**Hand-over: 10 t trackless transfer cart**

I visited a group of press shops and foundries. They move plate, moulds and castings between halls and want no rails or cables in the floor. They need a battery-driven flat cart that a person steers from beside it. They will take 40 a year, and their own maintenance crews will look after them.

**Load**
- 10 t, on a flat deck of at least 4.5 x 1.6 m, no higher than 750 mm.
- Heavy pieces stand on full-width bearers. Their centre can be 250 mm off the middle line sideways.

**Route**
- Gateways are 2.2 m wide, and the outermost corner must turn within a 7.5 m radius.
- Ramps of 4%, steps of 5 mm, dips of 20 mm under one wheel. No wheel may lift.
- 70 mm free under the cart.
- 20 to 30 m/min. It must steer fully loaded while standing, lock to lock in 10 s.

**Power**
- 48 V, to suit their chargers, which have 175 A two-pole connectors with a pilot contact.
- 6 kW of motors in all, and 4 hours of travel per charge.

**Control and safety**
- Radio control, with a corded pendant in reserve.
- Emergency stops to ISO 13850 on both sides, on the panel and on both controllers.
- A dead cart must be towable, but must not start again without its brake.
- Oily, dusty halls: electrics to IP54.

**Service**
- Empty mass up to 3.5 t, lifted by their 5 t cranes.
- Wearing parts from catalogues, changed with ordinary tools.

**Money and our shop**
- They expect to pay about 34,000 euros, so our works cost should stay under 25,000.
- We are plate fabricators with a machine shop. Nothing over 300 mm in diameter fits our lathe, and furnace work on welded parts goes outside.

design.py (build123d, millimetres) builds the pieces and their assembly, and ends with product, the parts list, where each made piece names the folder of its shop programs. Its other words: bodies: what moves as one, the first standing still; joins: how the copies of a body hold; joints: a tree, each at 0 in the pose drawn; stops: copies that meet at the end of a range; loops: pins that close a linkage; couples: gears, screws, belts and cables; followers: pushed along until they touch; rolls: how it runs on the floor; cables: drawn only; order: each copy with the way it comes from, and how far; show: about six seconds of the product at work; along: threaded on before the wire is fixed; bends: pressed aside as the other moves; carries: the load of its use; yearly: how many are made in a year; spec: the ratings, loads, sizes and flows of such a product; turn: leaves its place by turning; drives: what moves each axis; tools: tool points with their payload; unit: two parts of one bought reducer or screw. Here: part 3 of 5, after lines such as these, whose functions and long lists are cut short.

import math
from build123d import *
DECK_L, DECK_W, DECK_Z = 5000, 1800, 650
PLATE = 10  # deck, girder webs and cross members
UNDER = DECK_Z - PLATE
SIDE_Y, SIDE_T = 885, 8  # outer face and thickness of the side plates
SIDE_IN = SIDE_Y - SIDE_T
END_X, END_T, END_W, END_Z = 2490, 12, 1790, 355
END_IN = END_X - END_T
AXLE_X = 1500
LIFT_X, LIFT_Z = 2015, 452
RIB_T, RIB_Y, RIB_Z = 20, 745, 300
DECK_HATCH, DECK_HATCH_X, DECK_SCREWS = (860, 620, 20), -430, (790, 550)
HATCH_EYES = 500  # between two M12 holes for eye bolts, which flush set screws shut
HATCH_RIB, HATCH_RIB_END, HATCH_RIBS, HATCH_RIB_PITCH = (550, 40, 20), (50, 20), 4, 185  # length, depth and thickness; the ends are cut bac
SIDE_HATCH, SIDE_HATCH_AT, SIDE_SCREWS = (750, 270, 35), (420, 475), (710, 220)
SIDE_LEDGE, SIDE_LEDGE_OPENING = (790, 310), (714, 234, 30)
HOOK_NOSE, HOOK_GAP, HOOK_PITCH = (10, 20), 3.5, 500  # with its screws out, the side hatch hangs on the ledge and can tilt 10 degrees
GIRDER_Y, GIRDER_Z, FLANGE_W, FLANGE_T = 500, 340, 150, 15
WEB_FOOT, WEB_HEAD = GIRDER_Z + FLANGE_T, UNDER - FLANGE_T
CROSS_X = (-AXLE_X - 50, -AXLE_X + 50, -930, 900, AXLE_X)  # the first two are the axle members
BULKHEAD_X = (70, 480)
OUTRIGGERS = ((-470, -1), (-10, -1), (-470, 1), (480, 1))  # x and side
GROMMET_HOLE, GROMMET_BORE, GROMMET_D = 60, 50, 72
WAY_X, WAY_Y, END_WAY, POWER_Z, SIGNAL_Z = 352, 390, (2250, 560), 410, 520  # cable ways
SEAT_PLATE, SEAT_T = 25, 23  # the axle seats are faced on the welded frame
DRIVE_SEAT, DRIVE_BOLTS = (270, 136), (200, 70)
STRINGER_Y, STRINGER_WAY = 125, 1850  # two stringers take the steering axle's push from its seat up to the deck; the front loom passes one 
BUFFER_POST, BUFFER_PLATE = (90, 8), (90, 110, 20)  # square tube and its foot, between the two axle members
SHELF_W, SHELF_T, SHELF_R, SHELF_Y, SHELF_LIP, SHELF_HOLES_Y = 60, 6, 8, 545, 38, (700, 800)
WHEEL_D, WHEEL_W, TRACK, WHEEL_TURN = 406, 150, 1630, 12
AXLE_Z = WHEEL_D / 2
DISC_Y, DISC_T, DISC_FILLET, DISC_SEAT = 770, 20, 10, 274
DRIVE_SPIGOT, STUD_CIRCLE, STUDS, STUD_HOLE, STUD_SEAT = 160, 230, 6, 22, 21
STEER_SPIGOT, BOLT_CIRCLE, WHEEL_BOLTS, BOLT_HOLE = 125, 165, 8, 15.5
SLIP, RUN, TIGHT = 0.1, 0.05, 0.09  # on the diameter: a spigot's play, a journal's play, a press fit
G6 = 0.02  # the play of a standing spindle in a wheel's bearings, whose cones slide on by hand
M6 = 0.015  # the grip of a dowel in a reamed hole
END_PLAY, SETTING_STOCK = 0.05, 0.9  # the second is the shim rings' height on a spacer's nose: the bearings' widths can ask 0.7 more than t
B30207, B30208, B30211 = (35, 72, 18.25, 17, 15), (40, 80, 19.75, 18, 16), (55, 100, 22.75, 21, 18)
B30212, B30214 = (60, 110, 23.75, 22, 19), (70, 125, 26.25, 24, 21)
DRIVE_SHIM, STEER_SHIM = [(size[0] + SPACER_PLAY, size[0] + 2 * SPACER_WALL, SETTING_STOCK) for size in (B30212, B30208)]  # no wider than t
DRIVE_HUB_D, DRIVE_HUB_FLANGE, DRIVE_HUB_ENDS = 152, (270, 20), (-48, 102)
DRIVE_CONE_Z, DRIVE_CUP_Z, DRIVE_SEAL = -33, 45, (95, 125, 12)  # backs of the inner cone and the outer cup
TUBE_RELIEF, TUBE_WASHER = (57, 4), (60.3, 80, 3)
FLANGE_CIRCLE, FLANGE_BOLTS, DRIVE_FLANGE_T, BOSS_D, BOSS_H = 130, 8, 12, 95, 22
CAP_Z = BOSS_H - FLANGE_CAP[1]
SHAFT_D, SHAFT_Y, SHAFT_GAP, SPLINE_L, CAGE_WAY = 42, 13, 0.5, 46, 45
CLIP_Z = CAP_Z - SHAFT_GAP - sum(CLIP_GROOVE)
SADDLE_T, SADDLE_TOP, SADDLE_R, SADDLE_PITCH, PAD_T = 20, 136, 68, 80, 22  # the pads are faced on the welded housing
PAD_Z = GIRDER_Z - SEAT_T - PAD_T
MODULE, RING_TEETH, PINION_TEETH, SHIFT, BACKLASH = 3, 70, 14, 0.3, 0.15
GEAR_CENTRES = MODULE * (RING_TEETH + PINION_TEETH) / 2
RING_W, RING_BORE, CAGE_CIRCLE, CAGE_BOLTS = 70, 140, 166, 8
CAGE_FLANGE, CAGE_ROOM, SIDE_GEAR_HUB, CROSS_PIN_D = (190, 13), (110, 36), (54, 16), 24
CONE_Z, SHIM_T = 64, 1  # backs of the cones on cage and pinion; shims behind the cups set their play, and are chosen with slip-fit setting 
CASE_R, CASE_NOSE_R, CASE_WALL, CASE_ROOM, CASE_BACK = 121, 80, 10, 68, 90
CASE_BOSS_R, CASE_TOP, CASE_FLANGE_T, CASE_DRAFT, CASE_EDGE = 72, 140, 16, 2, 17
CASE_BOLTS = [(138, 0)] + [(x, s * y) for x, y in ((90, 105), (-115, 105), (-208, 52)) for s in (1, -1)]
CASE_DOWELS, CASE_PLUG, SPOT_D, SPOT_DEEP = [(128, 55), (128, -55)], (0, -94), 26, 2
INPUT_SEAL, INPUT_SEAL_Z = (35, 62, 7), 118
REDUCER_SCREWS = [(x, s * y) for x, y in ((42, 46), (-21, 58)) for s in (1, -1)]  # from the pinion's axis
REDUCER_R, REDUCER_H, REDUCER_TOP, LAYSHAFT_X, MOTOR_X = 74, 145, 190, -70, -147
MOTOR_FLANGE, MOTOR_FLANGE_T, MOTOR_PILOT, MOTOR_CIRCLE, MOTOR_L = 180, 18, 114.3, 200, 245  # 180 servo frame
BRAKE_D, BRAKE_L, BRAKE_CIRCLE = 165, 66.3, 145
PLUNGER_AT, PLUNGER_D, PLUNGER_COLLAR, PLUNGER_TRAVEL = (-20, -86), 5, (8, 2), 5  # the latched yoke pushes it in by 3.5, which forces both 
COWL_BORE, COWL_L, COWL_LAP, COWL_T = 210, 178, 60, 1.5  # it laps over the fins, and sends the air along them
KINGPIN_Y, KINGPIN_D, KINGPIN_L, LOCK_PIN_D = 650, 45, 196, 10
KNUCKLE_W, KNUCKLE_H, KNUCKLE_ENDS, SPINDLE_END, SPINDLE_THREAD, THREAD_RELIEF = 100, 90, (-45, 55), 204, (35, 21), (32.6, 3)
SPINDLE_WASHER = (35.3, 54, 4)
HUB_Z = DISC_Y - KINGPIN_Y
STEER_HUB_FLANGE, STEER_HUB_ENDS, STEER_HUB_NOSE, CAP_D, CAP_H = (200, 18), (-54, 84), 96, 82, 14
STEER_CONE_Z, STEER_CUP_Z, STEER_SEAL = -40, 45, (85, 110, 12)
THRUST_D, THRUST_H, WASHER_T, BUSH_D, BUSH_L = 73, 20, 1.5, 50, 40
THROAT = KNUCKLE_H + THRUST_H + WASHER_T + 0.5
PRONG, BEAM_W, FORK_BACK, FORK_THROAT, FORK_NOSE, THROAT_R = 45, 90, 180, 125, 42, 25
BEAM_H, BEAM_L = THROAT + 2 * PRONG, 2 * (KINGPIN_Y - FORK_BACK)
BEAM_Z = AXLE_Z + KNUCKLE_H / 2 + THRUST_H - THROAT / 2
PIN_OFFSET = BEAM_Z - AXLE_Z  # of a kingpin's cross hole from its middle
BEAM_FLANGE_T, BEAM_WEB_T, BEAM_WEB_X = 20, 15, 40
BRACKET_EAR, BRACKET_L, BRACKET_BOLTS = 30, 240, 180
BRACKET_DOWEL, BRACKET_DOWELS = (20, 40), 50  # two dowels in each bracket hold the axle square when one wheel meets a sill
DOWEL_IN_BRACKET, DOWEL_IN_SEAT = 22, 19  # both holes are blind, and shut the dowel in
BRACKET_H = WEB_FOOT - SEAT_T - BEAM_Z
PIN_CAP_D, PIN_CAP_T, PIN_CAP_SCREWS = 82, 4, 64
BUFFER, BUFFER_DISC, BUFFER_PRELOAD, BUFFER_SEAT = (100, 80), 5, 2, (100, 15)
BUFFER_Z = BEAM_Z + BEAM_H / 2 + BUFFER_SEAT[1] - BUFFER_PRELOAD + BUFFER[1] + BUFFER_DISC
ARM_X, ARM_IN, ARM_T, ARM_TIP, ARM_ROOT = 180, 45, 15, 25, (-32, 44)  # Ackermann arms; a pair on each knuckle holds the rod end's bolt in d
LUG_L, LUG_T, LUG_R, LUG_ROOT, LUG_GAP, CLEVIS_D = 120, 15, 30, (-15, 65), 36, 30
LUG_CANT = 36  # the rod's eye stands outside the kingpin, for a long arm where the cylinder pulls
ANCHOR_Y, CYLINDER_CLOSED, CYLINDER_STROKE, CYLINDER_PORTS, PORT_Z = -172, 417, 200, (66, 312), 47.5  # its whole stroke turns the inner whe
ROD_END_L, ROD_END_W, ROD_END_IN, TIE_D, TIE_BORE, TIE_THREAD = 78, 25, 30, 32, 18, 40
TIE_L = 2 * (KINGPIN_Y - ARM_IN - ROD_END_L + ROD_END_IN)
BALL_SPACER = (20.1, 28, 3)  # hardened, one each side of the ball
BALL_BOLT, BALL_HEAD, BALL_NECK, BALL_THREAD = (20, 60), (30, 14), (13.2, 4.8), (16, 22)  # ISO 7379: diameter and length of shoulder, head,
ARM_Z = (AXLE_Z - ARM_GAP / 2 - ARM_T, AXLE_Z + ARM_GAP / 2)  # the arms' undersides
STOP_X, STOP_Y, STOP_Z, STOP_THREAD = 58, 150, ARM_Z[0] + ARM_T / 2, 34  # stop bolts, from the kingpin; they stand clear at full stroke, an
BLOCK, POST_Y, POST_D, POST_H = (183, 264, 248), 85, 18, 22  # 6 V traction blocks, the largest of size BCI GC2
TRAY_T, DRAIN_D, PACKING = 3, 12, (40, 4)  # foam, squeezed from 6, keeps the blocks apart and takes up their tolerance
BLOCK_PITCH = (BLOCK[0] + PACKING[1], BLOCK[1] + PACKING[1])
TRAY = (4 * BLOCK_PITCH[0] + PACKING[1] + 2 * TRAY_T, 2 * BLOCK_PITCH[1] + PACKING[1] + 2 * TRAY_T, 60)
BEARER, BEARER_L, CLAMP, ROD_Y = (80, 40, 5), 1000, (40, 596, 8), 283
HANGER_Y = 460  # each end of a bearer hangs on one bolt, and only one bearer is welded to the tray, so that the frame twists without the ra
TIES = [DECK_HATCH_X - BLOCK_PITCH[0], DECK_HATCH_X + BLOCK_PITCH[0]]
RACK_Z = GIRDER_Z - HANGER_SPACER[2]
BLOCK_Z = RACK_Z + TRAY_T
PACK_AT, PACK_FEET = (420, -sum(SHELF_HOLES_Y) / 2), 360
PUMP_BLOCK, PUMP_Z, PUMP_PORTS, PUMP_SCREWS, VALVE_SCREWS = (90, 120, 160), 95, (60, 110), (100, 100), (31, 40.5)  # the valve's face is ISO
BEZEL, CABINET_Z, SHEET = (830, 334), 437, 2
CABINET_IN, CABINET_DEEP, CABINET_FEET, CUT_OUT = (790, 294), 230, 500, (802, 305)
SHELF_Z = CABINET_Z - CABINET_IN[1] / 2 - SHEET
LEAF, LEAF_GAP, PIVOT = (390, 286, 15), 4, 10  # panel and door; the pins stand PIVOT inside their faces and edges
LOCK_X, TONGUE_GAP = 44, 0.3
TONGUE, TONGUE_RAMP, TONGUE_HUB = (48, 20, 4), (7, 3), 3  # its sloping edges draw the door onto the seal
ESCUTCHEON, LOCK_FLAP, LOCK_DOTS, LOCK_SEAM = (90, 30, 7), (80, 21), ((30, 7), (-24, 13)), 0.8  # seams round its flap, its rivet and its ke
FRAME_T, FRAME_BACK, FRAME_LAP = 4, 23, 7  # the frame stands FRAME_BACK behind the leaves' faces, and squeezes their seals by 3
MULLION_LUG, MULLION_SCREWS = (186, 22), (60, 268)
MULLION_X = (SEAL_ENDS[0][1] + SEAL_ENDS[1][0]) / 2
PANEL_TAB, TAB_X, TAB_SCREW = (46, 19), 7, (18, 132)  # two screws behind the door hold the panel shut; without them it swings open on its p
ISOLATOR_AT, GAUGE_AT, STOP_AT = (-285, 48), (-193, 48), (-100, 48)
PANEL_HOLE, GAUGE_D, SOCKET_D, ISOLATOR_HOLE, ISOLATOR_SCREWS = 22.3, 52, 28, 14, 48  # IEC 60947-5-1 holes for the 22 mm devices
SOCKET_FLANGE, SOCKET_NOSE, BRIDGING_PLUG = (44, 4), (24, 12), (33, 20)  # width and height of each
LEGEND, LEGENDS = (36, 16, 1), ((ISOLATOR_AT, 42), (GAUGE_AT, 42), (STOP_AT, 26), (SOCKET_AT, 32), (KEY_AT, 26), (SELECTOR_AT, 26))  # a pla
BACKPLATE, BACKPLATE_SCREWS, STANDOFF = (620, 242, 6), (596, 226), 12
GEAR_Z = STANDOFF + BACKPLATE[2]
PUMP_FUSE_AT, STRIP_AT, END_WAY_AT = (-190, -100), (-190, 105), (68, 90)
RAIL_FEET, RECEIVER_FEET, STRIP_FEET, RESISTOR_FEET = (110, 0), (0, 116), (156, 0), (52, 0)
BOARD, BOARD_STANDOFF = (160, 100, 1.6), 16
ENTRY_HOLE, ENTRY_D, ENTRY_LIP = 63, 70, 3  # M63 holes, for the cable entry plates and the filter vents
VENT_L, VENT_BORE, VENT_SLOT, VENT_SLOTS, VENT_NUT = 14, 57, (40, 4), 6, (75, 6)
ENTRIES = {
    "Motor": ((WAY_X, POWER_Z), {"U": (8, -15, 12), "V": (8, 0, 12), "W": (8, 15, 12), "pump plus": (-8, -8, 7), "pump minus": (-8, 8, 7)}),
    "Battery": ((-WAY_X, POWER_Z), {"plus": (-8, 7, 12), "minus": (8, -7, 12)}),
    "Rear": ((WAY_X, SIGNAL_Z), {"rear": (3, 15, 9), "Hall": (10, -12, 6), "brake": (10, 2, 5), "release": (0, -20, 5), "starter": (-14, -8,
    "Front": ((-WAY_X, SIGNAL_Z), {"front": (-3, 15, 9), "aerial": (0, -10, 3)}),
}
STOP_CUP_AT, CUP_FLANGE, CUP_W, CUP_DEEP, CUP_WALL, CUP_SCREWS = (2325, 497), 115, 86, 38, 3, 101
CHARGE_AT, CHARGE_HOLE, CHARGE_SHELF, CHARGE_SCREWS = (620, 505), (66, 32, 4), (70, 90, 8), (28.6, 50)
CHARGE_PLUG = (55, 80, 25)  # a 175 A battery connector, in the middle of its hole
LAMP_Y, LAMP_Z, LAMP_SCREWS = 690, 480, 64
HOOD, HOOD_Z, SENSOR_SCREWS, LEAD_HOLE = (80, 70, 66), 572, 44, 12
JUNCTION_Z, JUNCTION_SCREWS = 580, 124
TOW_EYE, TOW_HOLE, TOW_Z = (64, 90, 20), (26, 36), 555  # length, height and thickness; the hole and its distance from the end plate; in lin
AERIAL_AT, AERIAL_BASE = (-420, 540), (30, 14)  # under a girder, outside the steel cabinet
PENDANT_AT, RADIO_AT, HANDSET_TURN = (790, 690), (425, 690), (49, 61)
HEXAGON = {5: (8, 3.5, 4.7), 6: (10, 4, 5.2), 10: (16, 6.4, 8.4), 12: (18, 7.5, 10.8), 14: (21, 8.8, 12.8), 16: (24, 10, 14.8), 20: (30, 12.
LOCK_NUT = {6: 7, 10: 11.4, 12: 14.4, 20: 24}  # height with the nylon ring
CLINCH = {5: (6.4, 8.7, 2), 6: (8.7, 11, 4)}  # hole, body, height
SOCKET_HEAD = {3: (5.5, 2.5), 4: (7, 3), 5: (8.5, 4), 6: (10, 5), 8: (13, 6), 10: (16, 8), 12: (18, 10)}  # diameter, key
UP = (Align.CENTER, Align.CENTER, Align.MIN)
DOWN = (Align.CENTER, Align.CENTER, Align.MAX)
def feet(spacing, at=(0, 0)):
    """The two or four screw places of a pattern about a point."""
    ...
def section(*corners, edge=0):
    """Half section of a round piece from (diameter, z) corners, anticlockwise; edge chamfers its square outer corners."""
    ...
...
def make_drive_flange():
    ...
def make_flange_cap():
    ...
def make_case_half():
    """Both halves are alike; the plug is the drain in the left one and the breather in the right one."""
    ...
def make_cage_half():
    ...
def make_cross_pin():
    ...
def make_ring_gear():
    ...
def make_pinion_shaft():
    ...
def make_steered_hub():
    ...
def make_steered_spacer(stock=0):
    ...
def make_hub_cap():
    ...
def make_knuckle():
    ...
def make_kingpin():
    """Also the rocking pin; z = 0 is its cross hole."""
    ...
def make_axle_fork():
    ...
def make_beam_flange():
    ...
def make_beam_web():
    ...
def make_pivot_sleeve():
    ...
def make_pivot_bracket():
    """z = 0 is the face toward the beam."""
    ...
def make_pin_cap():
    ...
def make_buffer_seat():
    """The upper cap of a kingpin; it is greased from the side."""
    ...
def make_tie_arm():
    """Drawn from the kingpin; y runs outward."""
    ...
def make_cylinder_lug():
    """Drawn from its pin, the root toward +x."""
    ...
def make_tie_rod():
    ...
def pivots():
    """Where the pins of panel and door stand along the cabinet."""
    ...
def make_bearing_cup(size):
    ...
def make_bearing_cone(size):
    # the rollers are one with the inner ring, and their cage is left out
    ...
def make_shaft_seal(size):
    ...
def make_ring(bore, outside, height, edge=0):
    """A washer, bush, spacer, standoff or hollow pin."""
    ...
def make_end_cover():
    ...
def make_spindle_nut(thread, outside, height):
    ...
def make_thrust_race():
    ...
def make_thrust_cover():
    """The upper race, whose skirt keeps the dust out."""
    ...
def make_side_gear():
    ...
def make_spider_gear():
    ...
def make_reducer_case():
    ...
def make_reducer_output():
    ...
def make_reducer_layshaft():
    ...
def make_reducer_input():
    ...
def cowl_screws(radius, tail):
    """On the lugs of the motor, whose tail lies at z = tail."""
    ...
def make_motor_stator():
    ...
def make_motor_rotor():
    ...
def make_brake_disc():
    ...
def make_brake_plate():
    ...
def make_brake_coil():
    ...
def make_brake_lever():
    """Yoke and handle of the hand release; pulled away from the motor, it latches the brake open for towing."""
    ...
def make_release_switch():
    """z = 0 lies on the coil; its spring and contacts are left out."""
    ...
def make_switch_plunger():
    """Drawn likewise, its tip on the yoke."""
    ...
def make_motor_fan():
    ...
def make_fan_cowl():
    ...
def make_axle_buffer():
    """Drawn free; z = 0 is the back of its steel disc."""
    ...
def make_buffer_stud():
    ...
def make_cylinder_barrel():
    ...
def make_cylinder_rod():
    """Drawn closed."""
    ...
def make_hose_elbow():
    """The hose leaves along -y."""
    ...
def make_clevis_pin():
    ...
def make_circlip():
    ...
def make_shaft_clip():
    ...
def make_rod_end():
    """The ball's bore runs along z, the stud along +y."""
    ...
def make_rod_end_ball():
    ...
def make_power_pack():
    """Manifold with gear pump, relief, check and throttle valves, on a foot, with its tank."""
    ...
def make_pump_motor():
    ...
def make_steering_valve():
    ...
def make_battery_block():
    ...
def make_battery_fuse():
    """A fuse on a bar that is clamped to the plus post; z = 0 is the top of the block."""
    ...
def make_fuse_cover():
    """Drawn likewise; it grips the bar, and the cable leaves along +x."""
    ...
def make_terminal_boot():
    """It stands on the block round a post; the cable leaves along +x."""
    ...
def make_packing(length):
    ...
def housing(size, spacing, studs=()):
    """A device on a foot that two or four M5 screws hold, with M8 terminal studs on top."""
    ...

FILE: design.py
def make_aerial():
    d, high = AERIAL_BASE
    with BuildPart() as aerial:
        revolve(section((0, 0), (d, 0), (d, high - 3), (8, high), (5, 80), (0, 80)), Axis.Z)
    return aerial.part


def make_din_rail():
    """Top hat rail 35 x 7.5 to EN 60715."""
    with BuildPart() as rail:
        with BuildSketch(Plane.YZ):
            Polygon((-13.5, 0), (13.5, 0), (13.5, 6.5), (17.5, 6.5), (17.5, 7.5), (12.5, 7.5), (12.5, 1), (-12.5, 1), (-12.5, 7.5), (-17.5, 7.5), (-17.5, 6.5), (-13.5, 6.5), align=None)
        extrude(amount=RAIL_FEET[0] / 2 + 8, both=True)
        with Locations(*feet(RAIL_FEET)):
            Hole(5.5 / 2)
    return rail.part


def rail_device(width, height, shoulder, front):
    """Its claws snap over the rail."""
    with BuildPart() as device:
        with Locations((0, 0, 4)):
            Box(width, height, shoulder, align=UP)
            Box(width, 46, front, align=UP)
        Box(width, 34, 6.5, align=UP, mode=Mode.SUBTRACT)
        with Locations((0, 0, 7)):
            Box(width, 35, 1, mode=Mode.SUBTRACT)
    return device.part


def make_plc():
    return rail_device(90, 90, 36, 58)


def make_safety_relay():
    return rail_device(22.5, 99, 86, 110)


def make_junction_box():
    return housing((108, 90, 50), (JUNCTION_SCREWS, 0))


def operator(collar, high, thread, long=16):
    """Collar and threaded barrel of a panel device; z = 0 is the panel's face."""
    with BuildPart() as head:
        revolve(section((0, -long), (thread, -long), (thread, 0), (collar, 0), (collar, high - 1), (collar - 2, high), (0, high)), Axis.Z)
    return head.part


def make_stop_button():
    return operator(29.5, 20, 22)


def make_mushroom(d):
    with BuildPart() as head:
        revolve(section((0, 0), (0.6 * d, 0), (d, 6), (d, 19), (0, 19)), Axis.Z)
        fillet(head.edges().group_by(Axis.Z)[-1], 7)
    return head.part


def make_contact_block():
    """Screws onto a device's barrel from behind the panel."""
    with BuildPart() as block:
        Cylinder(15, 16, align=DOWN)
        with Locations((0, 0, -16)):
            Box(30, 40, 29, align=DOWN)
        Hole(22 / 2, 16)
    return block.part


def make_switch_collar():
    return operator(30, 9, 22)


def make_switch_grip(size):
    with BuildPart() as grip:
        Cylinder(10, 5, align=UP)
        Box(*size, align=UP)
        fillet(grip.edges().filter_by(Axis.X).group_by(Axis.Z)[-1], 4)
    return grip.part


def make_legend_plate():
    with BuildPart() as plate:
        with BuildSketch():
            RectangleRounded(*LEGEND[:2], 2)
        extrude(amount=LEGEND[2])
    return plate.part


def make_gauge():
    with BuildPart() as gauge:
        add(operator(GAUGE_D + 10, 6, GAUGE_D, 45))
        with Locations((0, 0, 6)):
            Hole(22, 1.5)
    return gauge.part


def make_pendant_socket():
    with BuildPart() as socket:
        add(operator(*SOCKET_FLANGE, SOCKET_D, 22))
        Cylinder(SOCKET_NOSE[0] / 2, SOCKET_FLANGE[1] + SOCKET_NOSE[1], align=UP)
    return socket.part


def make_bridging_plug():
    """In place of the pendant's plug, it closes both stop channels; its pins are left out."""
    with BuildPart() as plug:
        add(hexagon(*BRIDGING_PLUG))
        Cylinder(SOCKET_NOSE[0] / 2, SOCKET_NOSE[1] + 1, align=UP, mode=Mode.SUBTRACT)
    return plug.part


def make_isolator():
    """z = 0 is the back of the panel."""
    with BuildPart() as isolator:
        Box(66, 60, 80, align=DOWN)
        fillet(isolator.edges().filter_by(Axis.Z), 6)
        Cylinder(5, 32, align=UP)
        with Locations(*feet((ISOLATOR_SCREWS, 0))):
            Hole(5 / 2, 13)
        with Locations((0, 0, -80)), Locations(*feet((32, 0))):
            Cylinder(4, 18, align=DOWN)
    return isolator.part


def make_isolator_knob():
    with BuildPart() as knob:
        add(make_mushroom(60))
        Hole((10 - TIGHT) / 2, 12)
    return knob.part


def make_lock_body():
    (long, wide, high), seam = ESCUTCHEON, 2 * LOCK_SEAM
    with BuildPart() as lock:
        with BuildSketch():
            SlotOverall(long, wide, rotation=90)
        extrude(amount=high)
        fillet(lock.edges().group_by(Axis.Z)[-1], 3)
        with BuildSketch(Plane.XY.offset(high)):
            SlotOverall(*LOCK_FLAP, rotation=90)
            SlotOverall(LOCK_FLAP[0] - seam, LOCK_FLAP[1] - seam, rotation=90, mode=Mode.SUBTRACT)
            for y, d in LOCK_DOTS:
                with Locations((0, y)):
                    Circle(d / 2)
                    Circle((d - seam) / 2, mode=Mode.SUBTRACT)
        extrude(amount=-LOCK_SEAM, mode=Mode.SUBTRACT)
        Cylinder(22 / 2, LEAF[2] - 2, align=DOWN)
        Hole(12.1 / 2)
    return lock.part


def make_lock_spindle():
    face = -LEAF[2] - TONGUE_GAP
    with BuildPart() as spindle:
        revolve(section((0, face), (16, face), (16, 1.9 - LEAF[2]), (12, 1.9 - LEAF[2]), (12, 7.1), (18, 7.1), (18, 10), (0, 10)), Axis.Z)
        with Locations((0, 0, 10)):
            Box(6, 18, 5, align=UP)
        with Locations((0, 0, face)):
            Box(9, 9, 2.8, align=DOWN)
            Hole(6 / 2, 12)
    return spindle.part


def make_lock_tongue():
    (long, wide, t), (run, rise) = TONGUE, TONGUE_RAMP
    with BuildPart() as tongue:
        for z, width in ((0, wide - 2 * run), (-rise, wide), (-t, wide)):
            with BuildSketch(Plane.XY.offset(z)), Locations((-long / 2, 0)):
                SlotCenterToCenter(long, width)
        loft(ruled=True)
        Cylinder(16 / 2, TONGUE_HUB, align=DOWN)
        with Locations((0, 0, -TONGUE_HUB)):
            Cylinder(16 / 2, t, align=DOWN, mode=Mode.SUBTRACT)
        Box(9.1, 9.1, 2 * t, mode=Mode.SUBTRACT)
    return tongue.part


def make_charge_plug():
    """Two-pole battery connector; it lies on z = 0 with its mouth toward +y at y = 0."""
    with BuildPart() as plug:
        Box(*CHARGE_PLUG, align=(Align.CENTER, Align.MAX, Align.MIN))
        with Locations((-13, 0, CHARGE_PLUG[2] / 2), (13, 0, CHARGE_PLUG[2] / 2)):
            Box(20, 50, 17, mode=Mode.SUBTRACT)
            with Locations((0, -16, -2)):
                Box(12, 22, 4)  # contacts
        with Locations(*feet((CHARGE_SCREWS[0], 0), (0, -CHARGE_SCREWS[1]))):
            Hole(6.6 / 2)
    return plug.part


def make_lamp_base():
    with BuildPart() as base:
        with BuildSketch():
            RectangleRounded(72, 98, 8)
        extrude(amount=10)
        with Locations(*feet((0, LAMP_SCREWS))):
            Hole(6 / 2)
    return base.part


def make_lamp_lens():
    with BuildPart() as lens:
        with BuildSketch():
            RectangleRounded(64, 90, 14)
        extrude(amount=22)
        extrude(lens.faces().sort_by(Axis.Z)[-1], amount=16, taper=30)
        Box(44, 74, 20, align=UP, mode=Mode.SUBTRACT)
    return lens.part


def make_obstacle_sensor():
    with BuildPart() as sensor:
        Box(62, 44, 50, align=UP)
        with Locations((-14, 0, 50), (14, 0, 50)):
            Cylinder(11, 3, align=UP)  # sender and receiver
        with Locations(*feet((SENSOR_SCREWS, 0))):
            Hole(6 / 2, 14)
    return sensor.part


def make_grommet(panel):
    half = panel / 2
    with BuildPart() as grommet:
        revolve(section((GROMMET_BORE, -half - 3), (GROMMET_HOLE + 2, -half - 3), (GROMMET_HOLE + 4, -half), (GROMMET_HOLE, -half), (GROMMET_HOLE, half), (GROMMET_D, half), (GROMMET_D, half + 3), (GROMMET_BORE, half + 3)), Axis.Z)
    return grommet.part


def make_cable_entry(cables):
    """Its lips snap over the sheet, z pointing out of the cabinet; the pierced membrane seals and grips each cable."""
    half, face = SHEET / 2, SHEET / 2 + ENTRY_LIP
    with BuildPart() as plate:
        revolve(section((0, -face), (ENTRY_HOLE, -face), (ENTRY_HOLE + ENTRY_LIP, -half), (ENTRY_HOLE, -half), (ENTRY_HOLE, half), (ENTRY_D, half), (ENTRY_D, face), (0, face)), Axis.Z)
        for x, y, d in cables:
            with Locations((x, y)):
                Hole(d / 2)
    return plate.part


def make_vent_grille():
    """z = 0 lies on the outside of the sheet."""
    with BuildPart() as grille:
        add(operator(ENTRY_D, ENTRY_LIP, ENTRY_HOLE, VENT_L))
        Cylinder(VENT_BORE / 2, VENT_L, align=DOWN, mode=Mode.SUBTRACT)
        with BuildSketch(), GridLocations(0, 2 * VENT_SLOT[1], 1, VENT_SLOTS):
            SlotOverall(*VENT_SLOT)
        extrude(amount=ENTRY_LIP, mode=Mode.SUBTRACT)
    return grille.part


def make_vent_filter():
    with BuildPart() as mat:
        Cylinder(VENT_BORE / 2, VENT_L / 2, align=DOWN)
    return mat.part


def make_pendant():
    with BuildPart() as pendant:
        Box(260, 66, 52, align=UP)
        fillet(pendant.edges(), 9)
        with Locations((18, 0, 52)), GridLocations(34, 0, 6, 1):
            Cylinder(12, 6, align=UP)
        with Locations((-103, 0, 52)):
            Cylinder(15, 12, align=UP)  # stop button
    return pendant.part


def make_pendant_boot():
    with BuildPart() as boot:
        with Locations(Location((-130, 0, 26), (0, -90, 0))):
            Cone(24, 9, 110, align=UP)
        with Locations((-205, 20, 8), (-200, 24, 22), (-208, 18, 36)):
            Torus(52, 8)
    return boot.part


def make_radio_handset():
    with BuildPart() as handset:
        with Locations((0, 0, 24)):
            Box(165, 58, 22, align=UP)
        fillet(handset.edges().filter_by(Axis.Z) + handset.edges().group_by(Axis.Z)[-1], 7)
        with Locations((10, 0, 46)), GridLocations(28, 24, 4, 2):
            Cylinder(8, 3, align=UP)
        with Locations((-60, 0, 46)):
            Cylinder(13, 12, align=UP)  # stop button
    return handset.part

def make_radio_bumper():
    with BuildPart() as bumper:
        with Locations((0, 0, 4)):
            Box(165, 58, 20, align=UP)
        with Locations((-72, 0), (72, 0)):
            Box(30, 68, 24, align=UP)
        with Locations(Location((-87, 15, 14), (0, -90, 0))):
            Cylinder(6, 45, align=UP)  # aerial
        with Locations((110, 0, 4)):
            Torus(24, 4)  # wrist strap
    return bumper.part


# ---- Bought: fasteners. A screw's origin is under its head, its shank points to -z ----

def hexagon(flats, height):
    with BuildPart() as prism:
        with BuildSketch():
            RegularPolygon(flats / 2, 6, major_radius=False)
        extrude(amount=height)
        corner, cut = flats / math.cos(math.pi / 6), 0.06 * flats
        revolve(section((0, 0), (flats + 0.2, 0), (corner + 0.2, cut), (corner + 0.2, height - cut), (flats + 0.2, height), (0, height)), Axis.Z, mode=Mode.INTERSECT)
    return prism.part


def shank(d, length):
    with BuildPart() as stem:
        Cylinder(d / 2, length, align=DOWN)
        chamfer(stem.edges().group_by(Axis.Z)[0], min(0.6, 0.12 * d))
    return stem.part


def make_hex_bolt(d, length):
    with BuildPart() as bolt:
        add(hexagon(*HEXAGON[d][:2]))
        add(shank(d, length))
    return bolt.part


def make_nut(d, height=None, flats=None):
    with BuildPart() as nut:
        add(hexagon(flats or HEXAGON[d][0], height or HEXAGON[d][2]))
        Hole(d / 2)
    return nut.part


def make_lock_nut(d):
    flats, _, height = HEXAGON[d]
    with BuildPart() as nut:
        add(hexagon(flats, height))
        revolve(section((0, 1), (0.94 * flats, 1), (0.94 * flats, height + 0.2), (0.8 * flats, LOCK_NUT[d]), (0, LOCK_NUT[d])), Axis.Z)
        Hole(d / 2)
    return nut.part


def socket_screw(head, d, length, key, top, deep):
    with BuildPart() as screw:
        revolve(head, Axis.Z)
        add(shank(d, length))
        with BuildSketch(Plane.XY.offset(top)):
            RegularPolygon(key / 2, 6, major_radius=False)
        extrude(amount=-deep, mode=Mode.SUBTRACT)
    return screw.part


def make_cap_screw(d, length):
    head, key = SOCKET_HEAD[d]
    return socket_screw(section((0, 0), (head, 0), (head, 0.9 * d), (head - 0.2 * d, d), (0, d)), d, length, key, d, 0.55 * d)


def make_button_screw(d, length):
    head, high = {4: (7.6, 2.2), 5: (9.5, 2.75), 8: (14, 4.4)}[d]
    return socket_screw(section((0, 0), (head, 0), (head, 0.15 * high), (0.9 * head, 0.4 * high), (0.68 * head, 0.75 * high), (0.76 * d, high), (0, high)), d, length, 0.6 * d, high, 0.55 * high)


def make_countersunk_screw(d, length):
    return socket_screw(section((0, -0.62 * d), (d, -0.62 * d), (2.24 * d, 0), (0, 0)), d, length, {6: 4, 10: 6}[d], 0, 0.44 * d)


def make_set_screw(d, length):
    return socket_screw(section((0, -1), (d, -1), (d, 0), (0, 0)), d, length, d / 2, 0, 0.4 * d)


def make_ball_bolt():
    """A shoulder screw; z = 0 is the end of its ground shoulder."""
    (d, grip), (head, high), (waist, wide), (size, long) = BALL_BOLT, BALL_HEAD, BALL_NECK, BALL_THREAD
    with BuildPart() as screw:
        revolve(section((0, -long), (size, -long), (size, -wide), (waist, -wide), (waist, 0), (d - G6, 0), (d - G6, grip), (head, grip), (head, grip + high), (0, grip + high), edge=0.6), Axis.Z)
        with BuildSketch(Plane.XY.offset(grip + high)):
            RegularPolygon(10 / 2, 6, major_radius=False)
        extrude(amount=-8.8, mode=Mode.SUBTRACT)
    return screw.part


def make_dowel(d, length):
    with BuildPart() as dowel:
        revolve(section((0, 0), (d, 0), (d, length), (0, length), edge=1), Axis.Z)
    return dowel.part


def make_wheel_stud():
    t = DRIVE_HUB_FLANGE[1]
    with BuildPart() as stud:
        revolve(section((0, -t - 7), (32, -t - 7), (32, -t), (STUD_SEAT, -t), (STUD_SEAT, -1), (20, 0), (20, DISC_T + 26), (0, DISC_T + 26), edge=1), Axis.Z)
    return stud.part


def make_wheel_nut():
    with BuildPart() as nut:
        add(hexagon(30, 22))
        Cylinder(20, 5, align=UP)
        Hole(20 / 2)
    return nut.part


def make_clinch_nut(d):
    hole, body, height = CLINCH[d]
    with BuildPart() as nut:
        revolve(section((d, -0.9), (hole, -0.9), (hole, 0), (body, 0), (body, height), (d, height)), Axis.Z)
    return nut.part


def make_grease_nipple():
    with BuildPart() as nipple:
        add(hexagon(9, 3))
        revolve(section((0, -5.5), (8, -5.5), (8, 0), (5, 3), (4, 6), (6.5, 8), (4, 10.5), (0, 10.5)), Axis.Z)
        Hole(1)
    return nipple.part


def make_drain_plug():
    return socket_screw(section((0, 0), (21, 0), (21, 3), (0, 3)), 16, 12, 8, 3, 7.5)


def make_breather():
    with BuildPart() as breather:
        add(shank(16, 12))
        add(hexagon(19, 8))
        revolve(section((0, 8), (12, 8), (12, 12), (20, 12), (20, 22), (0, 22), edge=1), Axis.Z)
    return breather.part


# ---- Places ----

SIDES = (-1, 1)  # left, right; and front, rear


def across(x, t, side=1):
    """For an upright plate across the cart, its middle at x."""
    return Plane((x - side * t / 2, 0, 0), (0, side, 0), (side, 0, 0)).location


def along(y, t):
    """For an upright plate along the cart, its middle at y."""
    return Plane.XZ.offset(-y - t / 2).location


def outward(side, x, y, z):
    """z out of the cart's side, y up."""
    return Plane((x, side * y, z), (-side, 0, 0), (0, side, 0)).location


def endward(end, x, y, z):
    """z out of the cart's end, y up."""
    return Plane((end * x, y, z), (0, end, 0), (end, 0, 0)).location


def ring_of(circle, count, start=0):
    return PolarLocations(circle / 2, count, start).locations


FLIP = Rot(180, 0, 0)
CASES = [Plane((AXLE_X, 0, AXLE_Z), (1, 0, 0), (0, s, 0)).location for s in SIDES]
TUBES = [case * Pos(0, 0, DISC_Y) for case in CASES]
DRIVE_HUBS = [tube * Rot(0, 0, WHEEL_TURN) for tube in TUBES]
PINION = CASES[1] * Pos(-GEAR_CENTRES, 0) * Rot(0, 0, 180 / PINION_TEETH)
REDUCER = CASES[1] * Pos(-GEAR_CENTRES, 0, CASE_TOP)
MOTOR = REDUCER * Pos(MOTOR_X, 0, REDUCER_TOP)
BRAKE = MOTOR * Pos(0, 0, MOTOR_L)
KNUCKLES = [outward(s, -AXLE_X, KINGPIN_Y, AXLE_Z) for s in SIDES]
STEER_HUBS = [knuckle * Pos(0, 0, HUB_Z) * Rot(0, 0, WHEEL_TURN) for knuckle in KNUCKLES]
BEAM = Pos(-AXLE_X, 0, BEAM_Z)
# the three pins: two kingpins, and the rocking pin; each has a bush and a cap on both sides of its middle, but a kingpin has a buffer seat in place of its upper cap
PINS = [BEAM * Pos(0, s * KINGPIN_Y) for s in SIDES] + [BEAM * Rot(0, 0, 90) * Rot(90, 0, 0)]
PIN_ENDS = [pin * end for pin in PINS for end in (Pos(), FLIP)]
BUFFERS = [Pos(-AXLE_X, s * KINGPIN_Y, BUFFER_Z) for s in SIDES]
BUFFER_SEATS = [pin * Pos(0, 0, BEAM_H / 2) for pin in PINS[:2]]
PIN_CAPS = [PIN_ENDS[k] * Pos(0, 0, BEAM_H / 2) * Rot(0, 0, 90 * (k < 4)) for k in (1, 3, 4, 5)]
TIE_EYES = [(ARM_X - AXLE_X, s * (KINGPIN_Y - ARM_IN), AXLE_Z) for s in SIDES]
ANCHOR = Vector(-AXLE_X - BEAM_WEB_X - LUG_L, ANCHOR_Y, AXLE_Z)
ROD_EYE = Vector(-AXLE_X - KNUCKLE_W / 2 - LUG_L, -KINGPIN_Y - LUG_CANT, AXLE_Z)
ROD_WAY = (ROD_EYE - ANCHOR).normalized()
CYLINDER = Plane(ANCHOR, ROD_WAY, (0, 0, 1)).location
LUG_Z = [s * (LUG_GAP + LUG_T) / 2 for s in SIDES]
PACK = Pos(*PACK_AT, SHELF_Z)
PACK_PORTS = [PACK * Plane((0, PUMP_BLOCK[1] / 2, z), (0, 0, 1), (0, 1, 0)).location for z in PUMP_PORTS]
VALVE = PACK * Pos(0, 0, PUMP_BLOCK[2])
CYLINDER_ELBOWS = [CYLINDER * Pos(x, 0, PORT_Z) for x in CYLINDER_PORTS]
SHELVES = [(PACK_AT[0] + s * PACK_FEET / 2, -1) for s in SIDES] + [(s * CABINET_FEET / 2, 1) for s in SIDES]
BLOCKS = [(DECK_HATCH_X + (k - 1.5) * BLOCK_PITCH[0], s * BLOCK_PITCH[1] / 2) for s in SIDES for k in range(4)]
PADS = [(k, way) for k in range(8) for way, there in (((1, 0, 0), k % 4 < 3), ((0, 1, 0), k < 4)) if there]  # the block that a pad sticks on, and the side
PLUS_POST = Pos(BLOCKS[7][0], BLOCKS[7][1] - POST_Y, BLOCK_Z + BLOCK[2])
# the other posts: the block, its outer (1) or inner (-1) post, and the way in degrees that the cable leaves
POSTS = [(k, 1, 180 * (k % 2)) for k in range(8)] + [(k, -1, way) for k, way in enumerate((90, 0, 180, 0, -90, 0, 180))]
HANGERS = [(x, s * HANGER_Y) for x in TIES for s in SIDES]
CABINET = outward(1, 0, SIDE_Y - CABINET_DEEP, CABINET_Z)
GEAR = CABINET * Pos(0, 0, GEAR_Z)
FACE = CABINET * Pos(0, 0, CABINET_DEEP + SHEET)
BOARD_Z = STANDOFF + BOARD_STANDOFF
LEAF_PINS = [FACE * Pos(x, 0, -PIVOT) * Rot(-90 * s, 0, 0) for x in pivots() for s in SIDES]
TABS = [FACE * Pos(TAB_SCREW[0], s * TAB_SCREW[1], -LEAF[2] - SHEET) for s in SIDES]  # between tab and standoff
SEAL_FRAME = FACE * Pos(0, 0, -FRAME_BACK - FRAME_T)
MULLION_NUTS = [SEAL_FRAME * Pos(MULLION_X + e * MULLION_SCREWS[0] / 2, s * MULLION_SCREWS[1] / 2, -SHEET) for s in SIDES for e in SIDES]
CHARGE_ENTRY, *VENTS = [CABINET * endward(e, (CABINET_IN[0] + SHEET) / 2, s * END_WAY_AT[0], END_WAY_AT[1]) * Rot(0, 0, 90) for e in SIDES for s in (1, -1)]
CUPS = [outward(s, s * STOP_CUP_AT[0], SIDE_Y, STOP_CUP_AT[1]) for s in SIDES]
STOPS = [cup * Pos(0, 0, CUP_WALL - CUP_DEEP) for cup in CUPS] + [FACE * Pos(*STOP_AT)]
LAMPS = [endward(e, END_X, s * LAMP_Y, LAMP_Z) for e in SIDES for s in SIDES]
HOODS = [endward(e, END_X, 0, HOOD_Z) for e in SIDES]
JUNCTIONS = [endward(e, LIFT_X + PLATE / 2, 0, JUNCTION_Z) for e in SIDES]
CHARGE = Pos(CHARGE_AT[0], SIDE_IN, CHARGE_AT[1] - CHARGE_PLUG[2] / 2)
PENDANT, RADIO = [Location((*at, DECK_Z), (0, 0, turn)) for at, turn in zip((PENDANT_AT, RADIO_AT), HANDSET_TURN)]
WEB_WAYS = ([(x, s * GIRDER_Y, z) for s in SIDES for x, z in ((-END_WAY[0], END_WAY[1]), (-WAY_X, POWER_Z), (WAY_X, POWER_Z), (WAY_X, SIGNAL_Z), END_WAY)]
            + [(-WAY_X, GIRDER_Y, SIGNAL_Z), (-STRINGER_WAY, STRINGER_Y, JUNCTION_Z)])
CROSS_WAYS = ([(x, y, z) for x in CROSS_X[:3] for y, z in ((-WAY_Y, POWER_Z), (WAY_Y, SIGNAL_Z))]
              + [(x, WAY_Y, z) for x in (BULKHEAD_X[1], CROSS_X[3]) for z in (POWER_Z, SIGNAL_Z)] + [(CROSS_X[4], WAY_Y, SIGNAL_Z)])

if __name__ == "__main__":
    from functools import cache

    made = cache(lambda make, *sizes: make(*sizes))  # each piece is built once
    cone, cup, seal, ring = [lambda *sizes, make=make: made(make, *sizes) for make in (make_bearing_cone, make_bearing_cup, make_shaft_seal, make_ring)]
    bolt, nut, lock_nut, cap_screw, button_screw = [lambda *sizes, make=make: made(make, *sizes) for make in (make_hex_bolt, make_nut, make_lock_nut, make_cap_screw, make_button_screw)]
    drive_inner = [tube * Pos(0, 0, DRIVE_CONE_Z + B30214[2]) * FLIP for tube in TUBES]
    hub_bearings = [tube * Pos(0, 0, DRIVE_CUP_Z) for tube in TUBES] + [hub * Pos(0, 0, STEER_CONE_Z + B30212[2]) * FLIP for hub in STEER_HUBS]
    cage_bearings = [case * Pos(0, 0, CONE_Z + B30211[2]) * FLIP for case in CASES]
    pinion_bearings = [case * Pos(-GEAR_CENTRES, 0, CONE_Z + B30207[2]) * FLIP for case in CASES]
    axle_bolts = ([Pos(x, y, PAD_Z) * FLIP for s in SIDES for x, y in feet(DRIVE_BOLTS, (AXLE_X, s * GIRDER_Y))]
                  + [Pos(x, y, BEAM_Z + BRACKET_H - BRACKET_EAR) * FLIP for x, y in feet((THROAT + PRONG, BRACKET_BOLTS), (-AXLE_X, 0))])
    stop_bolts = [Location((-AXLE_X, s * (KINGPIN_Y - STOP_Y), STOP_Z), (0, 90, 0)) for s in SIDES]

    def entry_plate(name):
        (x, z), cables = ENTRIES[name]
        return CABINET * Location((-x, z - CABINET_Z, SHEET / 2), (0, 180, 0)) * make_cable_entry(cables.values())

    assembly = Compound(children=[
        Pos(0, 0, UNDER) * make_deck(),  # Deck-1
        Pos(DECK_HATCH_X, 0, UNDER) * make_deck_hatch(),  # Deck hatch-1
        *[across(DECK_HATCH_X + (k - (HATCH_RIBS - 1) / 2) * HATCH_RIB_PITCH, HATCH_RIB[2]) * Pos(0, UNDER) * made(make_hatch_rib) for k in range(HATCH_RIBS)],  # Hatch rib
        Pos(DECK_HATCH_X, 0, UNDER - PLATE) * make_deck_ledge(),  # Deck ledge-1
        *[Pos(x, y, DECK_Z) * made(make_countersunk_screw, 10, 20) for x, y in feet(DECK_SCREWS, (DECK_HATCH_X, 0))],  # Deck screw
        *[Pos(x, y, DECK_Z) * made(make_set_screw, 12, PLATE) for x, y in feet((HATCH_EYES, 0), (DECK_HATCH_X, 0))],  # Hatch plug
        along(SIDE_T / 2 - SIDE_Y, SIDE_T) * make_hatch_side(),  # Hatch side-1
        along(SIDE_Y - SIDE_T / 2, SIDE_T) * make_cabinet_side(),  # Cabinet side-1
        outward(-1, SIDE_HATCH_AT[0], SIDE_IN, SIDE_HATCH_AT[1]) * make_side_hatch(),  # Side hatch-1
        *[across(x, SIDE_T) * Pos(-SIDE_IN, z - SIDE_LEDGE_OPENING[1] / 2) * made(make_hatch_hook) for x, z in feet((HOOK_PITCH, 0), SIDE_HATCH_AT)],  # Hatch hook
        outward(-1, SIDE_HATCH_AT[0], SIDE_IN - SIDE_T, SIDE_HATCH_AT[1]) * make_side_ledge(),  # Side ledge-1
        *[outward(-1, x, SIDE_Y, z) * button_screw(8, 16) for x, z in feet(SIDE_SCREWS, SIDE_HATCH_AT)],  # Hatch screw
        *[endward(e, END_IN, 0, 0) * made(make_end_plate) for e in SIDES],  # End plate
        *[endward(e, END_X, s * GIRDER_Y, TOW_Z) * Rot(0, -90, 0) * made(make_towing_eye) for e in SIDES for s in SIDES],  # Towing eye
        *[outward(s, e * LIFT_X, SIDE_Y, LIFT_Z) * made(make_lifting_doubler) for s in SIDES for e in SIDES],  # Lifting doubler
        *[across(e * LIFT_X, RIB_T, s) * made(make_lifting_rib) for s in SIDES for e in SIDES],  # Lifting rib
        *[outward(s, e * LIFT_X, RIB_Y - END_T, 0) * made(make_lifting_gusset) for s in SIDES for e in SIDES],  # Lifting gusset
        *[Pos(0, s * GIRDER_Y, WEB_HEAD) * made(make_top_flange) for s in SIDES],  # Top flange
        *[along(s * GIRDER_Y, PLATE) * made(make_girder_web) for s in SIDES],  # Girder web
        *[Location((0, s * GIRDER_Y, GIRDER_Z), (0, 0, 90 + 90 * s)) * made(make_bottom_flange) for s in SIDES],  # Bottom flange
        *[across(x, PLATE) * made(make_axle_member) for x in CROSS_X[:2]],  # Axle member
        *[across(x, PLATE) * made(make_cross_member) for x in CROSS_X[2:]],  # Cross member
        *[along(s * STRINGER_Y, PLATE) * made(make_stringer) for s in SIDES],  # Stringer
        *[across(x, PLATE) * made(make_bulkhead) for x in BULKHEAD_X],  # Bulkhead
        *[across(x, PLATE, s) * made(make_outrigger) for x, s in OUTRIGGERS],  # Outrigger
        *[across(e * LIFT_X, PLATE) * made(make_end_member) for e in SIDES],  # End member
        *[Pos(AXLE_X, s * GIRDER_Y, GIRDER_Z - SEAT_T) * made(make_drive_seat) for s in SIDES],  # Drive seat
        Pos(-AXLE_X, 0, WEB_FOOT - SEAT_T) * make_steering_seat(),  # Steering seat-1
        *[place * Pos(0, 0, BUFFER_PLATE[2]) * made(make_buffer_post) for place in BUFFERS],  # Buffer post
        *[place * made(make_buffer_plate) for place in BUFFERS],  # Buffer plate
        *[place * made(make_axle_buffer) for place in BUFFERS],  # Axle buffer
        *[place * made(make_buffer_stud) for place in BUFFERS],  # Buffer stud
        *[Location((x, s * SHELF_Y, SHELF_Z - SHELF_T), (0, 0, 90 * s)) * made(make_shelf_bracket) for x, s in SHELVES],  # Shelf bracket
        *[Location((x, 0, RACK_Z), (0, 0, 90)) * made(make_battery_bearer) for x in TIES],  # Battery bearer
        *[Pos(*at, RACK_Z) * made(make_hanger_spacer) for at in HANGERS],  # Hanger spacer
        *[Pos(*at, RACK_Z - BEARER[2]) * FLIP * bolt(12, 90) for at in HANGERS],  # Hanger bolt
        *[Pos(*at, WEB_FOOT) * lock_nut(12) for at in HANGERS],  # Hanger nut
        CHARGE * Pos(0, -CHARGE_SHELF[1] / 2, -CHARGE_SHELF[2]) * make_charge_shelf(),  # Charge shelf-1
        *[place * bolt(20, 45) for place in [p * Pos(0, 0, 3) for p in axle_bolts[:8]]],  # Axle bolt
        *[place * Pos(0, 0, 3) * bolt(20, 55) for place in axle_bolts[8:]],  # Bracket bolt
        *[place * ring(21, 37, 3) for place in axle_bolts],  # Washer

        # drive axle
        *[case * made(make_case_half) for case in CASES],  # Case half
        *[CASES[0] * Pos(*at, CASE_FLANGE_T - SPOT_DEEP) * bolt(12, 45) for at in CASE_BOLTS],  # Case bolt
        *[CASES[1] * Pos(*at, CASE_FLANGE_T - SPOT_DEEP) * lock_nut(12) for at in CASE_BOLTS],  # Case nut
        *[CASES[0] * Pos(*at, -15) * made(make_dowel, 10, 30) for at in CASE_DOWELS],  # Case dowel
        CASES[0] * Pos(*CASE_PLUG, CASE_BACK - SPOT_DEEP) * make_drain_plug(),  # Drain plug-1
        CASES[1] * Pos(*CASE_PLUG, CASE_BACK - SPOT_DEEP) * make_breather(),  # Breather-1
        CASES[0] * Pos(-GEAR_CENTRES, 0, CASE_TOP - 2) * make_end_cover(),  # End cover-1
        CASES[1] * Pos(-GEAR_CENTRES, 0, INPUT_SEAL_Z + INPUT_SEAL[2]) * FLIP * seal(INPUT_SEAL),  # Input seal-1
        *[tube * made(make_axle_tube) for tube in TUBES],  # Axle tube
        *[outward(s, AXLE_X, GIRDER_Y + (k * SADDLE_PITCH - SADDLE_T) / 2, AXLE_Z) * made(make_axle_saddle) for s in SIDES for k in SIDES],  # Axle saddle
        *[Pos(AXLE_X, s * GIRDER_Y, PAD_Z) * made(make_axle_pad) for s in SIDES],  # Axle pad
        *[case * made(make_cage_half) for case in CASES],  # Cage half
        CASES[1] * make_ring_gear(),  # Ring gear-1
        *[CASES[0] * place * Pos(0, 0, RING_W / 2 + CAGE_FLANGE[1]) * bolt(12, 110) for place in ring_of(CAGE_CIRCLE, CAGE_BOLTS)],  # Cage bolt
        *[CASES[1] * place * Pos(0, 0, RING_W / 2 + CAGE_FLANGE[1]) * nut(12) for place in ring_of(CAGE_CIRCLE, CAGE_BOLTS)],  # Cage nut
        Location((AXLE_X, 0, AXLE_Z), (0, 90, 0)) * make_cross_pin(),  # Cross pin-1
        *[Location((AXLE_X, 0, AXLE_Z), (0, 90 * s, 0)) * made(make_spider_gear) for s in SIDES],  # Spider gear
        *[case * made(make_side_gear) for case in CASES],  # Side gear
        *[place * cup(B30211) for place in cage_bearings],  # Cage bearing cup
        *[place * cone(B30211) for place in cage_bearings],  # Cage bearing cone
        *[place * FLIP * ring(80, B30211[1] - 0.2, SHIM_T) for place in cage_bearings],  # Cage shim
        PINION * make_pinion_shaft(),  # Pinion shaft-1
        *[place * cup(B30207) for place in pinion_bearings],  # Pinion bearing cup
        *[place * cone(B30207) for place in pinion_bearings],  # Pinion bearing cone
        *[place * FLIP * ring(56, B30207[1] - 0.2, SHIM_T) for place in pinion_bearings],  # Pinion shim
        REDUCER * make_reducer_case(),  # Reducer case-1
        PINION * Pos(0, 0, CASE_TOP) * make_reducer_output(),  # Reducer output-1
        REDUCER * Pos(LAYSHAFT_X, 0) * make_reducer_layshaft(),  # Reducer layshaft-1
        REDUCER * Pos(MOTOR_X, 0) * make_reducer_input(),  # Reducer input-1
        *[REDUCER * Pos(*at, REDUCER_H) * cap_screw(10, 160) for at in REDUCER_SCREWS],  # Reducer screw
        MOTOR * make_motor_stator(),  # Motor stator-1
        MOTOR * make_motor_rotor(),  # Motor rotor-1
        *[MOTOR * place * Pos(0, 0, MOTOR_FLANGE_T) * cap_screw(12, 35) for place in ring_of(MOTOR_CIRCLE, 4, 45)],  # Motor screw
        BRAKE * make_brake_disc(),  # Brake disc-1
        BRAKE * Pos(0, 0, 11) * make_brake_plate(),  # Brake plate-1
        BRAKE * make_brake_coil(),  # Brake coil-1
        BRAKE * make_brake_lever(),  # Brake lever-1
        BRAKE * Pos(0, 0, BRAKE_L) * make_release_switch(),  # Release switch-1
        BRAKE * Pos(*PLUNGER_AT, BRAKE_L) * make_switch_plunger(),  # Switch plunger-1
        *[BRAKE * place * Pos(0, 0, BRAKE_L) * cap_screw(8, 80) for place in ring_of(BRAKE_CIRCLE, 3)],  # Brake screw
        BRAKE * Pos(0, 0, BRAKE_L + 20) * make_motor_fan(),  # Motor fan-1
        BRAKE * Pos(0, 0, -COWL_LAP) * make_fan_cowl(),  # Fan cowl-1
        *[BRAKE * place * cap_screw(5, 10) for place in cowl_screws(COWL_BORE / 2 + COWL_T, 0)],  # Cowl screw
        *[hub * made(make_drive_hub) for hub in DRIVE_HUBS],  # Drive hub
        *[place * cup(B30214) for place in drive_inner],  # Large hub bearing cup
        *[place * cone(B30214) for place in drive_inner],  # Large hub bearing cone
        *[place * cup(B30212) for place in hub_bearings],  # Hub bearing cup
        *[place * Pos(0, 0, END_PLAY) * cone(B30212) for place in hub_bearings[:2]],  # Hub bearing cone
        *[place * cone(B30212) for place in hub_bearings[2:]],  # Hub bearing cone
        *[tube * Pos(0, 0, DRIVE_HUB_ENDS[0] + 1) * seal(DRIVE_SEAL) for tube in TUBES],  # Drive hub seal
        *[tube * made(make_drive_spacer) for tube in TUBES],  # Drive spacer
        *[tube * Pos(0, 0, DRIVE_CUP_Z + B30212[2] - B30212[3] + END_PLAY - SETTING_STOCK) * ring(*DRIVE_SHIM) for tube in TUBES],  # Drive shim
        *[tube * Pos(0, 0, DRIVE_CUP_Z + END_PLAY + B30212[2]) * ring(*TUBE_WASHER) for tube in TUBES],  # Tube washer
        *[tube * Pos(0, 0, DRIVE_CUP_Z + END_PLAY + B30212[2] + TUBE_WASHER[2]) * made(make_spindle_nut, 60, 80, 14) for tube in TUBES],  # Tube nut
        *[case * Pos(0, 0, SHAFT_Y) * made(make_half_shaft) for case in CASES],  # Half shaft
        *[hub * Pos(0, 0, DRIVE_HUB_ENDS[1]) * made(make_drive_flange) for hub in DRIVE_HUBS],  # Drive flange
        *[hub * Pos(0, 0, DRIVE_HUB_ENDS[1] + CLIP_Z) * made(make_shaft_clip) for hub in DRIVE_HUBS],  # Shaft clip
        *[hub * Pos(0, 0, DRIVE_HUB_ENDS[1] + CAP_Z) * made(make_flange_cap) for hub in DRIVE_HUBS],  # Flange cap
        *[hub * place * Pos(0, 0, DRIVE_HUB_ENDS[1] + DRIVE_FLANGE_T) * bolt(10, 30) for hub in DRIVE_HUBS for place in ring_of(FLANGE_CIRCLE, FLANGE_BOLTS)],  # Flange bolt
        *[hub * place * made(make_wheel_stud) for hub in DRIVE_HUBS for place in ring_of(STUD_CIRCLE, STUDS)],  # Wheel stud

        # wheels
        *[hub * made(make_drive_wheel) for hub in DRIVE_HUBS],  # Drive wheel
        *[hub * made(make_steered_wheel) for hub in STEER_HUBS],  # Steered wheel
        *[hub * made(make_tyre_band) for hub in DRIVE_HUBS + STEER_HUBS],  # Tyre band
        *[hub * made(make_tyre) for hub in DRIVE_HUBS + STEER_HUBS],  # Tyre
        *[hub * place * Pos(0, 0, DISC_T) * made(make_wheel_nut) for hub in DRIVE_HUBS for place in ring_of(STUD_CIRCLE, STUDS)],  # Wheel nut
        *[hub * place * Pos(0, 0, DISC_T) * bolt(14, 35) for hub in STEER_HUBS for place in ring_of(BOLT_CIRCLE, WHEEL_BOLTS)],  # Wheel bolt

        # steering axle
        *[BEAM * Pos(0, 0, z) * made(make_beam_flange) for z in (-BEAM_H / 2, BEAM_H / 2 - BEAM_FLANGE_T)],  # Beam flange
        *[BEAM * endward(e, BEAM_WEB_X - BEAM_WEB_T, 0, 0) * made(make_beam_web) for e in SIDES],  # Beam web
        *[pin * Rot(0, 0, 90 * s) * made(make_axle_fork) for pin, s in zip(PINS, SIDES)],  # Axle fork
        BEAM * Rot(0, 90, 0) * make_pivot_sleeve(),  # Pivot sleeve-1
        *[BEAM * endward(e, THROAT / 2, 0, 0) * made(make_pivot_bracket) for e in SIDES],  # Pivot bracket
        *[Pos(*at, BEAM_Z + BRACKET_H - DOWEL_IN_BRACKET) * made(make_dowel, BRACKET_DOWEL[0] + M6, BRACKET_DOWEL[1]) for at in feet((THROAT + PRONG, BRACKET_DOWELS), (-AXLE_X, 0))],  # Bracket dowel
        *[place * Pos(0, 0, -PIN_OFFSET) * made(make_kingpin) for place in (*PINS[:2], BEAM * Rot(0, 90, 0))],  # Kingpin
        *[place * Pos(0, 0, -PIN_OFFSET) * Rot(0, 90, 0) * Pos(0, 0, -35) * ring(6, LOCK_PIN_D, 70, 0.5) for place in (*PINS[:2], BEAM * Rot(0, 90, 0))],  # Lock pin
        *[end * Pos(0, 0, THROAT / 2) * ring(KINGPIN_D, BUSH_D, BUSH_L, 0.5) for end in PIN_ENDS],  # Pin bush
        *[PIN_ENDS[k] * Pos(0, 0, THROAT / 2 - WASHER_T) * ring(KINGPIN_D + 1, 74, WASHER_T) for k in (1, 3, 4, 5)],  # Thrust washer

        *[place * made(make_pin_cap) for place in PIN_CAPS],  # Pin cap
        *[place * Pos(*at, PIN_CAP_T) * bolt(6, 12) for place in PIN_CAPS for at in feet((PIN_CAP_SCREWS, 0))],  # Cap screw
        *[place * made(make_buffer_seat) for place in BUFFER_SEATS],  # Buffer seat
        *[place * Pos(*at, BUFFER_SEAT[1]) * made(make_countersunk_screw, 6, 25) for place in BUFFER_SEATS for at in feet((0, PIN_CAP_SCREWS))],  # Seat screw
        *[place * Pos(0, 0, PIN_CAP_T) * made(make_grease_nipple) for place in PIN_CAPS],  # Grease nipple
        *[place * Location((-BUFFER_SEAT[0] / 2, 0, BUFFER_SEAT[1] / 2), (0, -90, 0)) * made(make_grease_nipple) for place in BUFFER_SEATS],  # Grease nipple
        *[pin * Pos(0, 0, THROAT / 2 - THRUST_H) * made(make_thrust_race) for pin in PINS[:2]],  # Thrust race
        *[pin * Pos(0, 0, THROAT / 2 - THRUST_H) * made(make_thrust_cover) for pin in PINS[:2]],  # Thrust cover
        *[place * Pos(0, 0, STOP_X) * bolt(16, 45) for place in stop_bolts],  # Stop bolt
        *[place * Pos(0, 0, BEAM_W / 2) * nut(16, 8) for place in stop_bolts],  # Stop nut
        *[knuckle * made(make_knuckle) for knuckle in KNUCKLES],  # Knuckle
        *[Pos(-AXLE_X, s * KINGPIN_Y, z + (s < 0) * ARM_T) * Rot(180 * (s < 0), 0, 0) * made(make_tie_arm) for s in SIDES for z in ARM_Z],  # Tie arm
        *[Pos(eye) * Pos(0, 0, z) * made(make_cylinder_lug) for eye in (ANCHOR, ROD_EYE) for z in LUG_Z],  # Cylinder lug
        *[hub * made(make_steered_hub) for hub in STEER_HUBS],  # Steered hub
        *[hub * Pos(0, 0, STEER_CUP_Z) * cup(B30208) for hub in STEER_HUBS],  # Small hub bearing cup
        *[hub * Pos(0, 0, STEER_CUP_Z + END_PLAY) * cone(B30208) for hub in STEER_HUBS],  # Small hub bearing cone
        *[hub * Pos(0, 0, STEER_HUB_ENDS[0] + 0.5) * seal(STEER_SEAL) for hub in STEER_HUBS],  # Steered hub seal
        *[hub * made(make_steered_spacer) for hub in STEER_HUBS],  # Steered spacer
        *[hub * Pos(0, 0, STEER_CUP_Z + B30208[2] - B30208[3] + END_PLAY - SETTING_STOCK) * ring(*STEER_SHIM) for hub in STEER_HUBS],  # Steered shim
        *[hub * Pos(0, 0, STEER_CUP_Z + END_PLAY + B30208[2]) * ring(*SPINDLE_WASHER) for hub in STEER_HUBS],  # Spindle washer
        *[hub * Pos(0, 0, STEER_CUP_Z + END_PLAY + B30208[2] + SPINDLE_WASHER[2]) * made(make_spindle_nut, 35, 52, 12) for hub in STEER_HUBS],  # Spindle nut
        *[hub * Pos(0, 0, STEER_HUB_ENDS[1]) * made(make_hub_cap) for hub in STEER_HUBS],  # Hub cap
        Location((ARM_X - AXLE_X, 0, AXLE_Z), (90, 0, 0)) * make_tie_rod(),  # Tie rod-1
        *[Location(eye, (0, 0, 90 + 90 * s)) * made(make_rod_end) for eye, s in zip(TIE_EYES, SIDES)],  # Rod end
        *[Pos(*eye) * made(make_rod_end_ball) for eye in TIE_EYES],  # Rod end ball
        *[outward(s, ARM_X - AXLE_X, TIE_L / 2, AXLE_Z) * nut(20, 10) for s in SIDES],  # Tie rod nut
        *[Pos(*eye) * side * Pos(0, 0, ROD_END_W / 2) * ring(*BALL_SPACER) for eye in TIE_EYES for side in (FLIP, Pos())],  # Ball spacer
        *[Pos(x, y, ARM_Z[1] + ARM_T - BALL_BOLT[1]) * made(make_ball_bolt) for x, y, _ in TIE_EYES],  # Ball bolt
        *[Pos(x, y, ARM_Z[0]) * FLIP * ring(17, 30, 3) for x, y, _ in TIE_EYES],  # Ball washer
        *[Pos(x, y, ARM_Z[0] - 3) * FLIP * nut(BALL_THREAD[0]) for x, y, _ in TIE_EYES],  # Ball nut
        CYLINDER * make_cylinder_barrel(),  # Cylinder barrel-1
        CYLINDER * Pos((ROD_EYE - ANCHOR).length - CYLINDER_CLOSED, 0) * make_cylinder_rod(),  # Cylinder rod-1
        *[Pos(eye) * Pos(0, 0, LUG_GAP / 2 + LUG_T) * made(make_clevis_pin) for eye in (ANCHOR, ROD_EYE)],  # Clevis pin
        *[Pos(eye) * Pos(0, 0, -LUG_GAP / 2 - LUG_T - 1.85) * made(make_circlip) for eye in (ANCHOR, ROD_EYE)],  # Circlip
        *[place * made(make_hose_elbow) for place in CYLINDER_ELBOWS + PACK_PORTS],  # Hose elbow
        PACK * make_power_pack(),  # Power pack-1
        PACK * make_pump_motor(),  # Pump motor-1
        *[PACK * endward(-1, PUMP_BLOCK[0] / 2 + 12, y, z) * cap_screw(8, 25) for y, z in feet(PUMP_SCREWS, (0, PUMP_Z))],  # Pump screw
        VALVE * make_steering_valve(),  # Steering valve-1
        *[VALVE * Pos(*at, 42) * cap_screw(5, 50) for at in feet(VALVE_SCREWS)],  # Valve screw
        *[Pos(x, s * y, SHELF_Z - SHELF_T) * FLIP * bolt(6, 16) for x, s in SHELVES for y in SHELF_HOLES_Y],  # Shelf bolt

        # battery
        Pos(DECK_HATCH_X, 0, RACK_Z) * make_battery_tray(),  # Battery tray-1
        *[outward(s, DECK_HATCH_X, TRAY[1] / 2 - TRAY_T - PACKING[1], BLOCK_Z + TRAY[2] / 2) * made(make_packing, 700) for s in SIDES],  # Side packing
        *[Pos(DECK_HATCH_X, 0) * endward(e, TRAY[0] / 2 - TRAY_T - PACKING[1], 0, BLOCK_Z + TRAY[2] / 2) * made(make_packing, 500) for e in SIDES],  # End packing
        *[Pos(x, y, BLOCK_Z) * made(make_battery_block) for x, y in BLOCKS],  # Battery
        *[Pos(*BLOCKS[k], BLOCK_Z + BLOCK[2] - PACKING[0]) * (endward(1, BLOCK[0] / 2, 0, 0) if way[0] else outward(1, 0, BLOCK[1] / 2, 0)) * made(make_packing, 150) for k, way in PADS],  # Block pad
        PLUS_POST * make_battery_fuse(),  # Battery fuse-1
        PLUS_POST * make_fuse_cover(),  # Fuse cover-1
        *[Pos(*BLOCKS[k], BLOCK_Z + BLOCK[2]) * Location((0, side * SIDES[k // 4] * POST_Y, 0), (0, 0, way)) * made(make_terminal_boot) for k, side, way in POSTS],  # Terminal boot
        *[Pos(x, 0, BLOCK_Z + BLOCK[2]) * made(make_battery_clamp) for x in TIES],  # Battery clamp
        *[Pos(x, s * ROD_Y, BLOCK_Z + BLOCK[2] + 25) * made(shank, 10, 300) for x in TIES for s in SIDES],  # Battery rod
